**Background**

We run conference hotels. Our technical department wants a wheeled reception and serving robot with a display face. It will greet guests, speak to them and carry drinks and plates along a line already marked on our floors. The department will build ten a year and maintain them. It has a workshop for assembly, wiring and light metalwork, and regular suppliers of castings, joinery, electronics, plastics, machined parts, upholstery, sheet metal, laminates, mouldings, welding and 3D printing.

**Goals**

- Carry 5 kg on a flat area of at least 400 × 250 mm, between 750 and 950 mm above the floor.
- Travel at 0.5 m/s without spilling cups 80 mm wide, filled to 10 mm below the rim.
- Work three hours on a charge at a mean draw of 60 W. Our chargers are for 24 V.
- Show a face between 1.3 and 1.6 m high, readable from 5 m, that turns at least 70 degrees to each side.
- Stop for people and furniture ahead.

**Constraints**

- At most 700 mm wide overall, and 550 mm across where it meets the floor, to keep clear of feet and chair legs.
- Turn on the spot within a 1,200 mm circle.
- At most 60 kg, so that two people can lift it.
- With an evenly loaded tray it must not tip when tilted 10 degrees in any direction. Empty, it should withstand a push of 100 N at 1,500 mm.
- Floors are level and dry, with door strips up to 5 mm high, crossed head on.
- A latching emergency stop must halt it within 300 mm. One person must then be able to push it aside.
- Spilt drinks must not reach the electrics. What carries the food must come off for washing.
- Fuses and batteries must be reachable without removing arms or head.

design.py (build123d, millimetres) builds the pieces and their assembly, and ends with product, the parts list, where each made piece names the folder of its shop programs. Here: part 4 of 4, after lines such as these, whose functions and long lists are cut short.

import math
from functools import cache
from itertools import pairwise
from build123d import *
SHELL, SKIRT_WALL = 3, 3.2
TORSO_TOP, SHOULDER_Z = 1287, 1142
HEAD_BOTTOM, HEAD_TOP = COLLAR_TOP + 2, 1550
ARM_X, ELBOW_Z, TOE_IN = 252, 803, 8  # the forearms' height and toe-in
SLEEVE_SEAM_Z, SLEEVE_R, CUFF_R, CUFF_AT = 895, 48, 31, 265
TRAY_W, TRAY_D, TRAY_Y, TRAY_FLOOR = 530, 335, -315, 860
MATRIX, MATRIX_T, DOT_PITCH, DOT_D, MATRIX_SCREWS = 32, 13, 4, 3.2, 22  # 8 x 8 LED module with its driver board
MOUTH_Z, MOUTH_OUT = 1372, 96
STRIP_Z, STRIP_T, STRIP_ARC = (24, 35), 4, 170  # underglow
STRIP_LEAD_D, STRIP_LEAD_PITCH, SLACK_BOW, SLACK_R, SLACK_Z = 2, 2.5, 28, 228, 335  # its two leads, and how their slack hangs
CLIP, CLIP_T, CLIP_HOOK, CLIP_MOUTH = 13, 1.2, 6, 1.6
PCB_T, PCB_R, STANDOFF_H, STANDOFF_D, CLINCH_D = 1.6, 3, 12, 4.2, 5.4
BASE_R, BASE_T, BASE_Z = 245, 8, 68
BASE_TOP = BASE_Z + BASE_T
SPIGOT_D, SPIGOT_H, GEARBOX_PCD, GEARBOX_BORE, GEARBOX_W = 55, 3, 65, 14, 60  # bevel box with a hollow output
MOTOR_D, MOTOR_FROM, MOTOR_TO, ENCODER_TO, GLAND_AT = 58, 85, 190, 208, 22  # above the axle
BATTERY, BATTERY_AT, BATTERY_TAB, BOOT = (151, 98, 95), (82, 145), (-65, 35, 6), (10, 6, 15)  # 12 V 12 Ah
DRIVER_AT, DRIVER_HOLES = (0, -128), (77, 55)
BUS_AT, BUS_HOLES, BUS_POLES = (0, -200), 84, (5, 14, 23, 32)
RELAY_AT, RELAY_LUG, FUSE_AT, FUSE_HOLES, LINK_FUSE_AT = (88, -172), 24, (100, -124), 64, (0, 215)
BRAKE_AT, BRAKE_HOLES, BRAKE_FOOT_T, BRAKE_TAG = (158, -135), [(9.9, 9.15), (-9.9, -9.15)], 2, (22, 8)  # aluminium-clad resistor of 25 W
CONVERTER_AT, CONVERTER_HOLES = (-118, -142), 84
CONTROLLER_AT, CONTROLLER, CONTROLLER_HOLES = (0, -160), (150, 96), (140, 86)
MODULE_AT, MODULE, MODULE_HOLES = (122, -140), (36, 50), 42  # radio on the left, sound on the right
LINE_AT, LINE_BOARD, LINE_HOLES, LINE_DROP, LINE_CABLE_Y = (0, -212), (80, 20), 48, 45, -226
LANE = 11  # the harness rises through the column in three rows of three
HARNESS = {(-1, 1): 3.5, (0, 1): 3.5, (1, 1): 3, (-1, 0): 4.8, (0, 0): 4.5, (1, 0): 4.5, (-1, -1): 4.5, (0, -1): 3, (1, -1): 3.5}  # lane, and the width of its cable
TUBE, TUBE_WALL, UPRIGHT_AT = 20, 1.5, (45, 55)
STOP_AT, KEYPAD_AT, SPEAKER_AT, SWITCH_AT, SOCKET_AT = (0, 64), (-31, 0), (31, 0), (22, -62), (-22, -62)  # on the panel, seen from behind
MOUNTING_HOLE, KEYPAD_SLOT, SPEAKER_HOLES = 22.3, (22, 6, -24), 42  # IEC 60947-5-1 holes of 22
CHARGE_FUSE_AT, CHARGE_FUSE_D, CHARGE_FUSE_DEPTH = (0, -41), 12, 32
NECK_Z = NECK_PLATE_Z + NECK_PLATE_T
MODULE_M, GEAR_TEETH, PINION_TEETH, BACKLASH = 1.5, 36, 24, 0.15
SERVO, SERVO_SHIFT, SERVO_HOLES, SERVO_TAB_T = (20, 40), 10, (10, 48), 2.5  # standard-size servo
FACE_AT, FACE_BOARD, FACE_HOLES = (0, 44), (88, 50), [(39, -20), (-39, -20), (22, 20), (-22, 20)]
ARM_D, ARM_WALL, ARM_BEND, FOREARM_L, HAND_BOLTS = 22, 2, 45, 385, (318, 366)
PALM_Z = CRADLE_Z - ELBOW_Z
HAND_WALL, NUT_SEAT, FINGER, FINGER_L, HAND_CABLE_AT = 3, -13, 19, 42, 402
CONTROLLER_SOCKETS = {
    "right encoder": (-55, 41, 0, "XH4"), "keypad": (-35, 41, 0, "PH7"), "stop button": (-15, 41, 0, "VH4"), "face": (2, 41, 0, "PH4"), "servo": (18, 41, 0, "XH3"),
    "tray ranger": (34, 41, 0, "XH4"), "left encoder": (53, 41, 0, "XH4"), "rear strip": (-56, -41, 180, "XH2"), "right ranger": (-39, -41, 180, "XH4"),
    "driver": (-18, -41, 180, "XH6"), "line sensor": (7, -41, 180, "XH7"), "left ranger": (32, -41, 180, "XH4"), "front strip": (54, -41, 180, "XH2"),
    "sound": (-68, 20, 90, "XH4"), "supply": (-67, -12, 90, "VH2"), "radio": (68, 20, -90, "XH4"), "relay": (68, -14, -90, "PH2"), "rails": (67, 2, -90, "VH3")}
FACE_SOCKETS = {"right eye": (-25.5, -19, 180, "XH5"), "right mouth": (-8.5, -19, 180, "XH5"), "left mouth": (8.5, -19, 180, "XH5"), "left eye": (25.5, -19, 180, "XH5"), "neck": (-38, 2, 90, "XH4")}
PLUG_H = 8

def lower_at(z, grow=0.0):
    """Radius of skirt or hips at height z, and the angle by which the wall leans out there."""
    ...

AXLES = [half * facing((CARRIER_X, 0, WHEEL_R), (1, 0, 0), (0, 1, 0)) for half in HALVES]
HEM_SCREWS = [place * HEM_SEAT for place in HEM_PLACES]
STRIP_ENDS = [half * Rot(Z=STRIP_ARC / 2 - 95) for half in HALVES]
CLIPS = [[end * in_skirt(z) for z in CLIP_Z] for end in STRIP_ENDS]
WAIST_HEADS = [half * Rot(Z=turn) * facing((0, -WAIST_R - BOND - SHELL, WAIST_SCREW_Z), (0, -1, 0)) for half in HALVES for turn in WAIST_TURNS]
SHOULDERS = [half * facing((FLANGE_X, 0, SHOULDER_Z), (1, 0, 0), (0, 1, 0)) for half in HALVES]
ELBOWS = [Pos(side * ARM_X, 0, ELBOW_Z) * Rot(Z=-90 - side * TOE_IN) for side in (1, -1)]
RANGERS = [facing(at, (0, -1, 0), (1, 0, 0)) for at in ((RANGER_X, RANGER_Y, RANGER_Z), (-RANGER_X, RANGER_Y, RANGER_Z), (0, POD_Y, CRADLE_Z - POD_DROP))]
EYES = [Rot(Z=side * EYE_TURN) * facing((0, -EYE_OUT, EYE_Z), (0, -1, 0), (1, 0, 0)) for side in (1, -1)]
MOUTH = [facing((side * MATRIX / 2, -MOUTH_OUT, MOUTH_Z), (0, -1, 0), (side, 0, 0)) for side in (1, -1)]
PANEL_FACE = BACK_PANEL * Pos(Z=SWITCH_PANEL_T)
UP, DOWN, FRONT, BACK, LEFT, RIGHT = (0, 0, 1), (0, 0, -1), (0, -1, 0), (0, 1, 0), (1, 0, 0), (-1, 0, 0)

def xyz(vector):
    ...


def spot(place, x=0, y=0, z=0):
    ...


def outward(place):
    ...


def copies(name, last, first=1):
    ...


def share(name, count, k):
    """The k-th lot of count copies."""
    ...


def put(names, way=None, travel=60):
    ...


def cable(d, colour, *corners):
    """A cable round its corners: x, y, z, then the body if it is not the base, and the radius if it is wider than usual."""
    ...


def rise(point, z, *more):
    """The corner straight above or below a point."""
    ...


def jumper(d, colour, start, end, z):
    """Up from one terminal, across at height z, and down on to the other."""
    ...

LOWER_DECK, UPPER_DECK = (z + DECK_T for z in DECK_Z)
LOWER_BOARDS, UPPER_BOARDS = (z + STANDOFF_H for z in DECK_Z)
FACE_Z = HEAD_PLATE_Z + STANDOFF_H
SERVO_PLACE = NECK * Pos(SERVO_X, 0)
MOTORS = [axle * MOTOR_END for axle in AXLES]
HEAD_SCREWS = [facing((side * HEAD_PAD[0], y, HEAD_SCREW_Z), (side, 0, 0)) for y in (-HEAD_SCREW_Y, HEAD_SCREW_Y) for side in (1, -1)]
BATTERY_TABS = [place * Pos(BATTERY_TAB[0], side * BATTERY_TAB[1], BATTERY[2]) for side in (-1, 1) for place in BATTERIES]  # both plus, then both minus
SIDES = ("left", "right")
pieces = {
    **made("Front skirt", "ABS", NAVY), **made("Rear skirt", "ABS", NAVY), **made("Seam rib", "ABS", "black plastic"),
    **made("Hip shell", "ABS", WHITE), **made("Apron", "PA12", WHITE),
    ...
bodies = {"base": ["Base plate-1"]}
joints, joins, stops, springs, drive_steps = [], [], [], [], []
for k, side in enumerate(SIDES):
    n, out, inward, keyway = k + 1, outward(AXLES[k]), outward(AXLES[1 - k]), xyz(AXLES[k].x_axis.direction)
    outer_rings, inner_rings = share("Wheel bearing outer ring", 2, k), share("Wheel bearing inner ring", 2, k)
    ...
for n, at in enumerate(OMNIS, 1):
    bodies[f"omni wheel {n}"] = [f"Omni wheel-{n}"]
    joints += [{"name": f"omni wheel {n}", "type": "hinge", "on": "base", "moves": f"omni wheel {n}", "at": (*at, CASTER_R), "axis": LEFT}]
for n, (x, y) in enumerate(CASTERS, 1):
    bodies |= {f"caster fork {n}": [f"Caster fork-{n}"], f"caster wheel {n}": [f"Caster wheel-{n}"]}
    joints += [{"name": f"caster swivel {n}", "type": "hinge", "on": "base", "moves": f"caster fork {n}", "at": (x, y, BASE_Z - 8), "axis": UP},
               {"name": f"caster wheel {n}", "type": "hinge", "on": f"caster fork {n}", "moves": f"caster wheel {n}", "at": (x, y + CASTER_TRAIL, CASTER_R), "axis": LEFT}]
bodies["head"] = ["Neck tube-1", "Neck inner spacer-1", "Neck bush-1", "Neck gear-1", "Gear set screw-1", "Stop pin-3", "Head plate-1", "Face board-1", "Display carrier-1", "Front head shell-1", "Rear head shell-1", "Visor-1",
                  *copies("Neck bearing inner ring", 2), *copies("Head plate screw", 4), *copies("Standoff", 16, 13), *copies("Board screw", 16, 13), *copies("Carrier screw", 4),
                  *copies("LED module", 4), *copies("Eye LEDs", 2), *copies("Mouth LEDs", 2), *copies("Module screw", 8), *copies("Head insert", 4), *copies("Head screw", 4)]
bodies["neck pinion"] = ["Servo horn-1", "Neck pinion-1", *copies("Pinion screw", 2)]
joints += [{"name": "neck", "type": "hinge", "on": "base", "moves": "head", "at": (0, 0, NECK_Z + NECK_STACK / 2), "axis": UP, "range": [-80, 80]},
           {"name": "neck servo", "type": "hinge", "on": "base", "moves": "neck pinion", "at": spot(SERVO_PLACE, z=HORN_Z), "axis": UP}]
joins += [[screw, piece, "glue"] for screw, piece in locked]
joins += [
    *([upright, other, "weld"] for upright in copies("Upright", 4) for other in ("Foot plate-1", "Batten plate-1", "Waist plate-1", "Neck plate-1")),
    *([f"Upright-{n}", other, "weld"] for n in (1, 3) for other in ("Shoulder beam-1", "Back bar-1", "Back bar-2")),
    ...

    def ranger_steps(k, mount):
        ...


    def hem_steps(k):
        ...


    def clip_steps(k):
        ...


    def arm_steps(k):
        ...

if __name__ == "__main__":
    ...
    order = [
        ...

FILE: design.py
        put("@front torso", FRONT, 150), put(copies("Chest screw", 2), BACK, 30), put("Rear torso shell-1", BACK, 150), put("Rear hatch-1", BACK, 90),
        {"group": "switch panel", "steps": [put("Switch panel-1"), put(["Emergency stop button-1", "Main switch-1", "Charging socket-1", "Charging fuse holder-1", "Keypad-1"], BACK, 50), put("Socket cap-1", BACK, 15),
                                            put([*copies("Panel nut", 3), "Fuse nut-1"], FRONT, 50), put("Speaker-1", FRONT, 20), put(copies("Speaker screw", 4), BACK, 20), put(copies("Speaker nut", 4), FRONT, 25)]},
        put("@switch panel", BACK, 80), put(copies("Hatch screw", 4), BACK, 70), put("Collar-1", UP, 110), put(copies("Collar screw", 2), UP, 90),
        *(step for k in (0, 1) for step in (put(f"Shoulder cap-{k + 1}", outward(SHOULDERS[k]), 50), put(share("Cap screw", 2, k), outward(SHOULDERS[k]), 40),
                                            put(f"Sleeve tape-{k + 1}", outward(SHOULDERS[k]), 10))),
        *arm_steps(0), *arm_steps(1),
        {"group": "head plate", "steps": [put("Head plate-1"), put(copies("Standoff", 16, 13), DOWN, 20)]}, put("@head plate", UP, 20), put(copies("Head plate screw", 4), UP, 20), put("Neck bush-1", UP, 20),
        put("Face board-1", UP, 20), put(copies("Board screw", 16, 13), UP, 20),
        {"group": "face", "steps": [
            put("Display carrier-1"), *(put(f"Head insert-{n}", outward(place), 15) for n, place in enumerate(HEAD_SCREWS, 1)),
            *(step for k, (place, dots) in enumerate(zip(EYES + MOUTH, copies("Eye LEDs", 2) + copies("Mouth LEDs", 2))) for step in (
                put([f"LED module-{k + 1}", dots], outward(place), 40), put(share("Module screw", 2, k), xyz(-Vector(outward(place))), 20)))]},
        put("@face", UP, 30), put(copies("Carrier screw", 4), UP, 20),
        {"group": "front head", "steps": [put("Front head shell-1"), put("Visor-1", FRONT, 100)]}, put("@front head", FRONT, 130), put("Rear head shell-1", BACK, 130),
        *(put(f"Head screw-{n}", outward(place), 20) for n, place in enumerate(HEAD_SCREWS, 1)),
        # The skirt closes the body: seven screws free its front half for fuse and boards, or its rear half for the batteries
        *({"group": f"ranger {k + 1}", "steps": ranger_steps(k, f"{side.title()} ranger mount-1")} for k, side in enumerate(SIDES)),
        {"group": "front skirt", "steps": [put("Front skirt-1"), put("Hip shell-1", FRONT, 100), put("Apron-1", FRONT, 100), put(copies("Seam rib", 2), BACK, 20), put("Underglow LED strip-1", BACK, 250),
                                           *(put(f"@ranger {k + 1}", BACK, 30) for k in (0, 1)), *hem_steps(0), *clip_steps(0)]},
        {"group": "rear skirt", "steps": [put("Rear skirt-1"), put("Hip shell-2", BACK, 100), put("Underglow LED strip-2", FRONT, 250), *hem_steps(1), *clip_steps(1)]},
        put("@front skirt", FRONT, 290), put("@rear skirt", BACK, 290),
        *(put(f"{name}-{n}", outward(place), 20) for name, places in (("Hem screw", HEM_SCREWS), ("Waist washer", WAIST_HEADS), ("Wide waist washer", WAIST_HEADS), ("Waist screw", WAIST_HEADS)) for n, place in enumerate(places, 1)),
        {"put": ["Waist seal-1"], "in_place": "wound"},
        {"group": "tray carrier", "steps": [*ranger_steps(2, "Ranger pod-1"), put(copies("Pod insert", 2), UP, 15), put("Tray carrier-1", UP, 20), put(copies("Pod screw", 2), UP, 30)]},
        put("@tray carrier", UP, 50), put(copies("Tray washer", 4), UP, 30), put(copies("Tray screw", 4), UP, 40), put("Tray-1", UP, 40)]

    # Terminals
    PLUG = {name: (CONTROLLER_AT[0] + x, CONTROLLER_AT[1] + y, UPPER_BOARDS + PCB_T + PLUG_H) for name, (x, y, _, _) in CONTROLLER_SOCKETS.items()}
    FACE_PLUG = {name: (FACE_AT[0] + x, FACE_AT[1] + y, FACE_Z + PCB_T + PLUG_H, "head") for name, (x, y, _, _) in FACE_SOCKETS.items()}
    PLUS, MINUS = ([spot(place, z=BATTERY_TAB[2]) for place in tabs] for tabs in (BATTERY_TABS[:2], BATTERY_TABS[2:]))
    LINK = [(LINK_FUSE_AT[0] + x, LINK_FUSE_AT[1], BASE_TOP + 21) for x in (18, -18)]
    BRAKE = [(BRAKE_AT[0], BRAKE_AT[1] + side * BRAKE_TAG[0], LOWER_DECK + BRAKE_TAG[1]) for side in (1, -1)]
    BUS_PLUS, BUS_MINUS = ([(BUS_AT[0] + side * x, BUS_AT[1], LOWER_DECK + 17) for x in BUS_POLES] for side in (1, -1))
    FUSE_IN, FUSE_OUT = ((FUSE_AT[0] + x, FUSE_AT[1], LOWER_DECK + 21) for x in (18, -18))
    RELAY_IN, RELAY_REST, RELAY_OUT, COIL_A, COIL_B = ((RELAY_AT[0] + x, RELAY_AT[1] + y, LOWER_DECK + 36) for x, y in ((0, -8), (0, 0), (0, 8), (8, 0), (-8, 0)))
    CONVERTER_PLUS, CONVERTER_MINUS, CONVERTER_OUT = ((CONVERTER_AT[0] + x, CONVERTER_AT[1] + y, LOWER_DECK + 30) for x, y in ((22, 5), (22, -5), (-22, 0)))
    DRIVER_PLUS, DRIVER_MINUS, *DRIVER_OUT = ((DRIVER_AT[0] + x, DRIVER_AT[1] + 24, LOWER_BOARDS + 14) for x in (4, -4, 23, -23))
    DRIVER_SIGNAL = (DRIVER_AT[0] - 18, DRIVER_AT[1] - 25, LOWER_BOARDS + 9)
    RADIO, SOUND_IN, SOUND_OUT = ((x, MODULE_AT[1], UPPER_BOARDS + 9) for x in (MODULE_AT[0] - 14, 14 - MODULE_AT[0], -14 - MODULE_AT[0]))
    LINE_PLUG = (LINE_AT[0], LINE_AT[1] - 6, BASE_Z - LINE_DROP - PCB_T + 9)

    def to_panel(at, depth, x=0, y=0):
        """The last two corners of a lead that ends behind the switch panel."""
        end = spot(PANEL_FACE, at[0] + x, at[1] + y, -depth)
        return (end[0], UPRIGHT_AT[1] - 3, end[2]), end

    def riser(colour, start, level, lane, finish, *between, d=None):
        """From a deck into its lane of the column, and up."""
        x, y = lane[0] * LANE, lane[1] * LANE
        return cable(d or HARNESS[lane], colour, start, rise(start, level), *((*at, level) for at in between), (x, y, level), (x, y, finish[0][2]), *finish)

    def strip_leads(k, plug):
        """From the end of a strip, taut up the skirt through its two clips, then slack to the two pins of its socket."""
        (low, high), middle = CLIPS[k], CLIP_T + STRIP_LEAD_D / 2
        for colour, pin in (("red", STRIP_LEAD_PITCH / 2), ("black", -STRIP_LEAD_PITCH / 2)):
            end, y = (plug[0] + pin, *plug[1:]), (-pin, pin)[k]
            yield cable(STRIP_LEAD_D, colour, spot(STRIP_ENDS[k], lower_at(STRIP_Z[1], -SKIRT_WALL - STRIP_T / 2)[0], y, STRIP_Z[1]),
                        spot(low, -CLIP, y, middle), spot(low, CLIP, y, middle), spot(high, -CLIP, y, middle), spot(high, SLACK_BOW, y, middle), spot(high, SLACK_BOW, y, SLACK_BOW),
                        spot(STRIP_ENDS[k], SLACK_R, y, SLACK_Z + pin), rise(end, SLACK_Z + pin), end)

    # Rails
    #   24 V: two 12 V 12 Ah batteries in series through a 30 A fuse, then 20 A fuse, main switch, terminal block; 16 A at the motors' peak, on 2.5 mm2 wire
    #   24 V for the drives: from the terminal block through the relay to the dual driver, 10 A a channel; each motor takes 3.5 A rated and 8 A at its peak
    #   12 V, 5 A: from the converter, whose minus is the batteries', to the controller, which feeds underglow (0.6 A) and face board (0.4 A)
    #   12 V behind the stop button's first contact and the charging socket's break contact: relay coil (0.15 A) and neck servo (1.5 A)
    #   5 V, 2 A: one regulator on the controller for logic, encoders, rangers, line sensor, keypad, radio and sound; one on the face board for the LED modules
    # Motors: left and right outputs of the driver. Encoders, rangers, line sensor, keypad and servo: a keyed socket each on the controller.
    # The stop button cuts all three drives, and its second contact disables the driver; the logic stays powered and reads both contacts.
    # At rest the relay lays the driver's supply on the brake resistor: the motors stop the robot at about 1 m/s2, and it can then be pushed by hand.
    # The controller measures the batteries and the drives' rail. It warns at 23.8 V, goes back to be charged at 23.2 V, and does not start on a welded relay;
    # the converter's cut-off at 21 V is the last guard. A wheel that its encoder shows held against something is switched off.
    # The charger reaches the batteries through a 4 A fuse of its own, with the main switch off. The wires that only the 20 A fuse guards have 1.5 mm2 or more.
    cables = [
        jumper(3.5, "black", MINUS[0], LINK[0], 204), jumper(3.5, "red", PLUS[1], LINK[1], 204),
        cable(3.5, "red", PLUS[0], rise(PLUS[0], 220), (24, -78, 220), rise(FUSE_IN, 238), FUSE_IN),
        cable(3.5, "black", MINUS[1], rise(MINUS[1], 226), rise(BUS_MINUS[0], 226), BUS_MINUS[0]),
        riser("red", FUSE_OUT, 252, (-1, 1), to_panel(SWITCH_AT, 34, 5), (16, -80)),
        riser("red", BUS_PLUS[0], 262, (0, 1), to_panel(SWITCH_AT, 34, -5)),
        riser("black", BUS_MINUS[1], 270, (1, 1), to_panel(SOCKET_AT, 26, -5)),
        cable(3, "red", *to_panel(CHARGE_FUSE_AT, CHARGE_FUSE_DEPTH, 3)[::-1], *to_panel(SWITCH_AT, 34, 4, -5)),
        cable(3, "red", *to_panel(SOCKET_AT, 26, 4, -5)[::-1], *to_panel(CHARGE_FUSE_AT, CHARGE_FUSE_DEPTH, -3)),
        cable(3.5, "yellow", *to_panel(SOCKET_AT, 26, 2, 6)[::-1], *to_panel(STOP_AT, 42, -5)),
        jumper(3.5, "red", BUS_PLUS[2], RELAY_IN, 232), jumper(3.5, "red", RELAY_OUT, DRIVER_PLUS, 244), jumper(3.5, "black", BUS_MINUS[2], DRIVER_MINUS, 216),
        jumper(3, "red", BUS_PLUS[1], CONVERTER_PLUS, 250), jumper(3, "black", BUS_MINUS[3], CONVERTER_MINUS, 221),
        jumper(3, "blue", RELAY_REST, BRAKE[0], 238), cable(3, "black", BRAKE[1], rise(BRAKE[1], 210), (70, -148, 210), rise(BUS_MINUS[2], 210), BUS_MINUS[2]),
        *(cable(3, colour, start, rise(start, level), (x, -78, level), (x, -78, 352), (PLUG["rails"][0], PLUG["rails"][1] + y, 352), (PLUG["rails"][0], PLUG["rails"][1] + y, PLUG["rails"][2]))
          for colour, start, level, x, y in (("red", BUS_PLUS[3], 269, 130, 4), ("orange", RELAY_OUT, 256, 122, -4))),
        cable(5, "black", CONVERTER_OUT, rise(CONVERTER_OUT, 235), (-135, -74, 235), (-135, -74, 345), rise(PLUG["supply"], 345), PLUG["supply"]),
        *(cable(2, colour, coil, rise(coil, 262), (x, -78, 262), (x, -78, 340), (PLUG["relay"][0], PLUG["relay"][1] + y, 340), (PLUG["relay"][0], PLUG["relay"][1] + y, PLUG["relay"][2]))
          for colour, coil, x, y in (("blue", COIL_A, 146, -1), ("red", COIL_B, 138, 1))),
        *(cable(5, "black", (*spot(AXLES[k], 0, MOTOR_TO + 6, -GEARBOX_W / 2 - GLAND_AT), f"{side} carrier"),
                (*spot(AXLES[k], 0, MOTOR_TO + 60, -GEARBOX_W / 2 - GLAND_AT), f"{side} carrier"), ((74, -74)[k], -72, 310), ((74, -74)[k], -72, 236), rise(DRIVER_OUT[k], 236), DRIVER_OUT[k])
          for k, side in enumerate(SIDES)),
        *(cable(4, "grey", (*spot(MOTORS[k], z=ENCODER_TO - MOTOR_TO), f"{side} carrier"), (*spot(MOTORS[k], z=115), f"{side} carrier"), rise(PLUG[f"{side} encoder"], 365), PLUG[f"{side} encoder"])
          for k, side in enumerate(SIDES)),
        cable(4, "grey", PLUG["driver"], rise(PLUG["driver"], 322), (-18, -242, 322), (-32, -242, 238), rise(DRIVER_SIGNAL, 238), DRIVER_SIGNAL),
        cable(4, "grey", LINE_PLUG, rise(LINE_PLUG, 40), (0, LINE_CABLE_Y, 56), (0, LINE_CABLE_Y, 120), (7, -244, 150), (7, -244, 330), rise(PLUG["line sensor"], 330), PLUG["line sensor"]),
        *(cable(3.5, "grey", spot(RANGERS[k], z=-8), spot(RANGERS[k], z=-21), rise(spot(RANGERS[k], z=-21), 410), rise(PLUG[f"{side} ranger"], 410), PLUG[f"{side} ranger"]) for k, side in enumerate(SIDES)),
        *strip_leads(0, PLUG["front strip"]), *strip_leads(1, PLUG["rear strip"]),
        jumper(3.5, "grey", PLUG["radio"], RADIO, 320), jumper(3.5, "grey", PLUG["sound"], SOUND_IN, 320),
        *(riser(colour, (SOUND_OUT[0], SOUND_OUT[1] + 2 * side, SOUND_OUT[2]), 380 + 1.5 * side, (-1, 0.12 * side), to_panel(SPEAKER_AT, 22, -5, -5 * side), (-30, -84), (-30, 0.12 * side * LANE), d=2)
          for colour, side in (("red", 1), ("black", -1))),
        riser("grey", PLUG["keypad"], 335, (1, 0), to_panel(KEYPAD_AT, 9, 5, KEYPAD_SLOT[2])),
        riser("yellow", PLUG["stop button"], 356, (-1, -1), [(-5, UPRIGHT_AT[1] - 3, 1105), *to_panel(STOP_AT, 42, 5)]),
        riser("orange", PLUG["servo"], 366, (0, -1), [(30, -30, 1110), (82, -LANE, 1110), (82, 0, NECK_Z + 25), spot(SERVO_PLACE, SERVO[0] / 2, 0, 25)]),
        cable(HARNESS[0, 0], "black", PLUG["face"], rise(PLUG["face"], 346), (0, 0, 346), (0, 0, 1395, "head"), rise(FACE_PLUG["neck"], 1395, "head"), FACE_PLUG["neck"]),
        riser("grey", PLUG["tray ranger"], 376, (1, -1), [
            (70, 0, SHOULDER_Z), (ARM_X, 0, SHOULDER_Z, "base", ARM_BEND), (ARM_X, 0, ELBOW_Z, "base", ARM_BEND), spot(ELBOWS[0], 230), spot(ELBOWS[0], 280, -5.5),
            spot(ELBOWS[0], HAND_CABLE_AT, -5.5), spot(ELBOWS[0], HAND_CABLE_AT, -5.5, PALM_Z - 4), spot(ELBOWS[0], HAND_CABLE_AT, -80, PALM_Z - 4), spot(RANGERS[2], z=-40), spot(RANGERS[2], z=-8)]),
        *(cable(4, "grey", FACE_PLUG[name], rise(FACE_PLUG[name], level, "head"), (*spot(place, z=-55), "head"), (*spot(place, z=-MATRIX_T - 6), "head"))
          for name, place, level in zip(("left eye", "right eye", "left mouth", "right mouth"), EYES + MOUTH, (1420, 1420, MOUTH_Z, MOUTH_Z)))]

    product = {
        "name": "Wheeled waiter and reception robot",
        "yearly": 10,
        "pieces": pieces,
        "bodies": bodies,
        "joins": joins,
        "joints": joints,
        "stops": stops,
        "springs": springs,
        "couples": [{"follows": "neck servo", "drive": "neck", "ratio": -GEAR_TEETH / PINION_TEETH, "between": ["Neck pinion-1", "Neck gear-1"]}],
        "drives": [*({"joint": f"{side} wheel", "by": [f"Gearmotor-{n}", f"Gearmotor output-{n}"], "rated": 5, "peak": 12, "speed": 384} for n, side in enumerate(SIDES, 1)),
                   {"joint": "neck", "by": ["Neck servo-1", "Servo horn-1"], "rated": 1, "peak": 3, "speed": 60}],
        "rolls": {"along": FRONT, "wheels": [*([f"{side} wheel", f"Tyre-{n}"] for n, side in enumerate(SIDES, 1)), *([f"{kind} wheel {n}", f"{kind.title()} wheel-{n}"] for kind in ("omni", "caster") for n in (1, 2))]},
        "tools": [{"on": "Tray-1", "at": (0, TRAY_Y, TRAY_FLOOR), "payload_kg": 5}],
        "carries": [{"on": ["Tray-1"], "newtons": 50}],
        "cables": cables,
        "order": order,
        "show": [{"light": True, "seconds": 0.5}, {"move": {"roll": 700}, "seconds": 2}, {"move": {"neck": 50}, "seconds": 1}, {"move": {"neck": -50}, "seconds": 1.7},
                 {"move": {"neck": 0, "roll": 0}, "seconds": 2}],
        "spec": {"size": [2 * (ARM_X + SLEEVE_R), None, HEAD_TOP], "volts": 24, "watts": 60, "run_hours": 3,
                 "grams": 50000},
    }
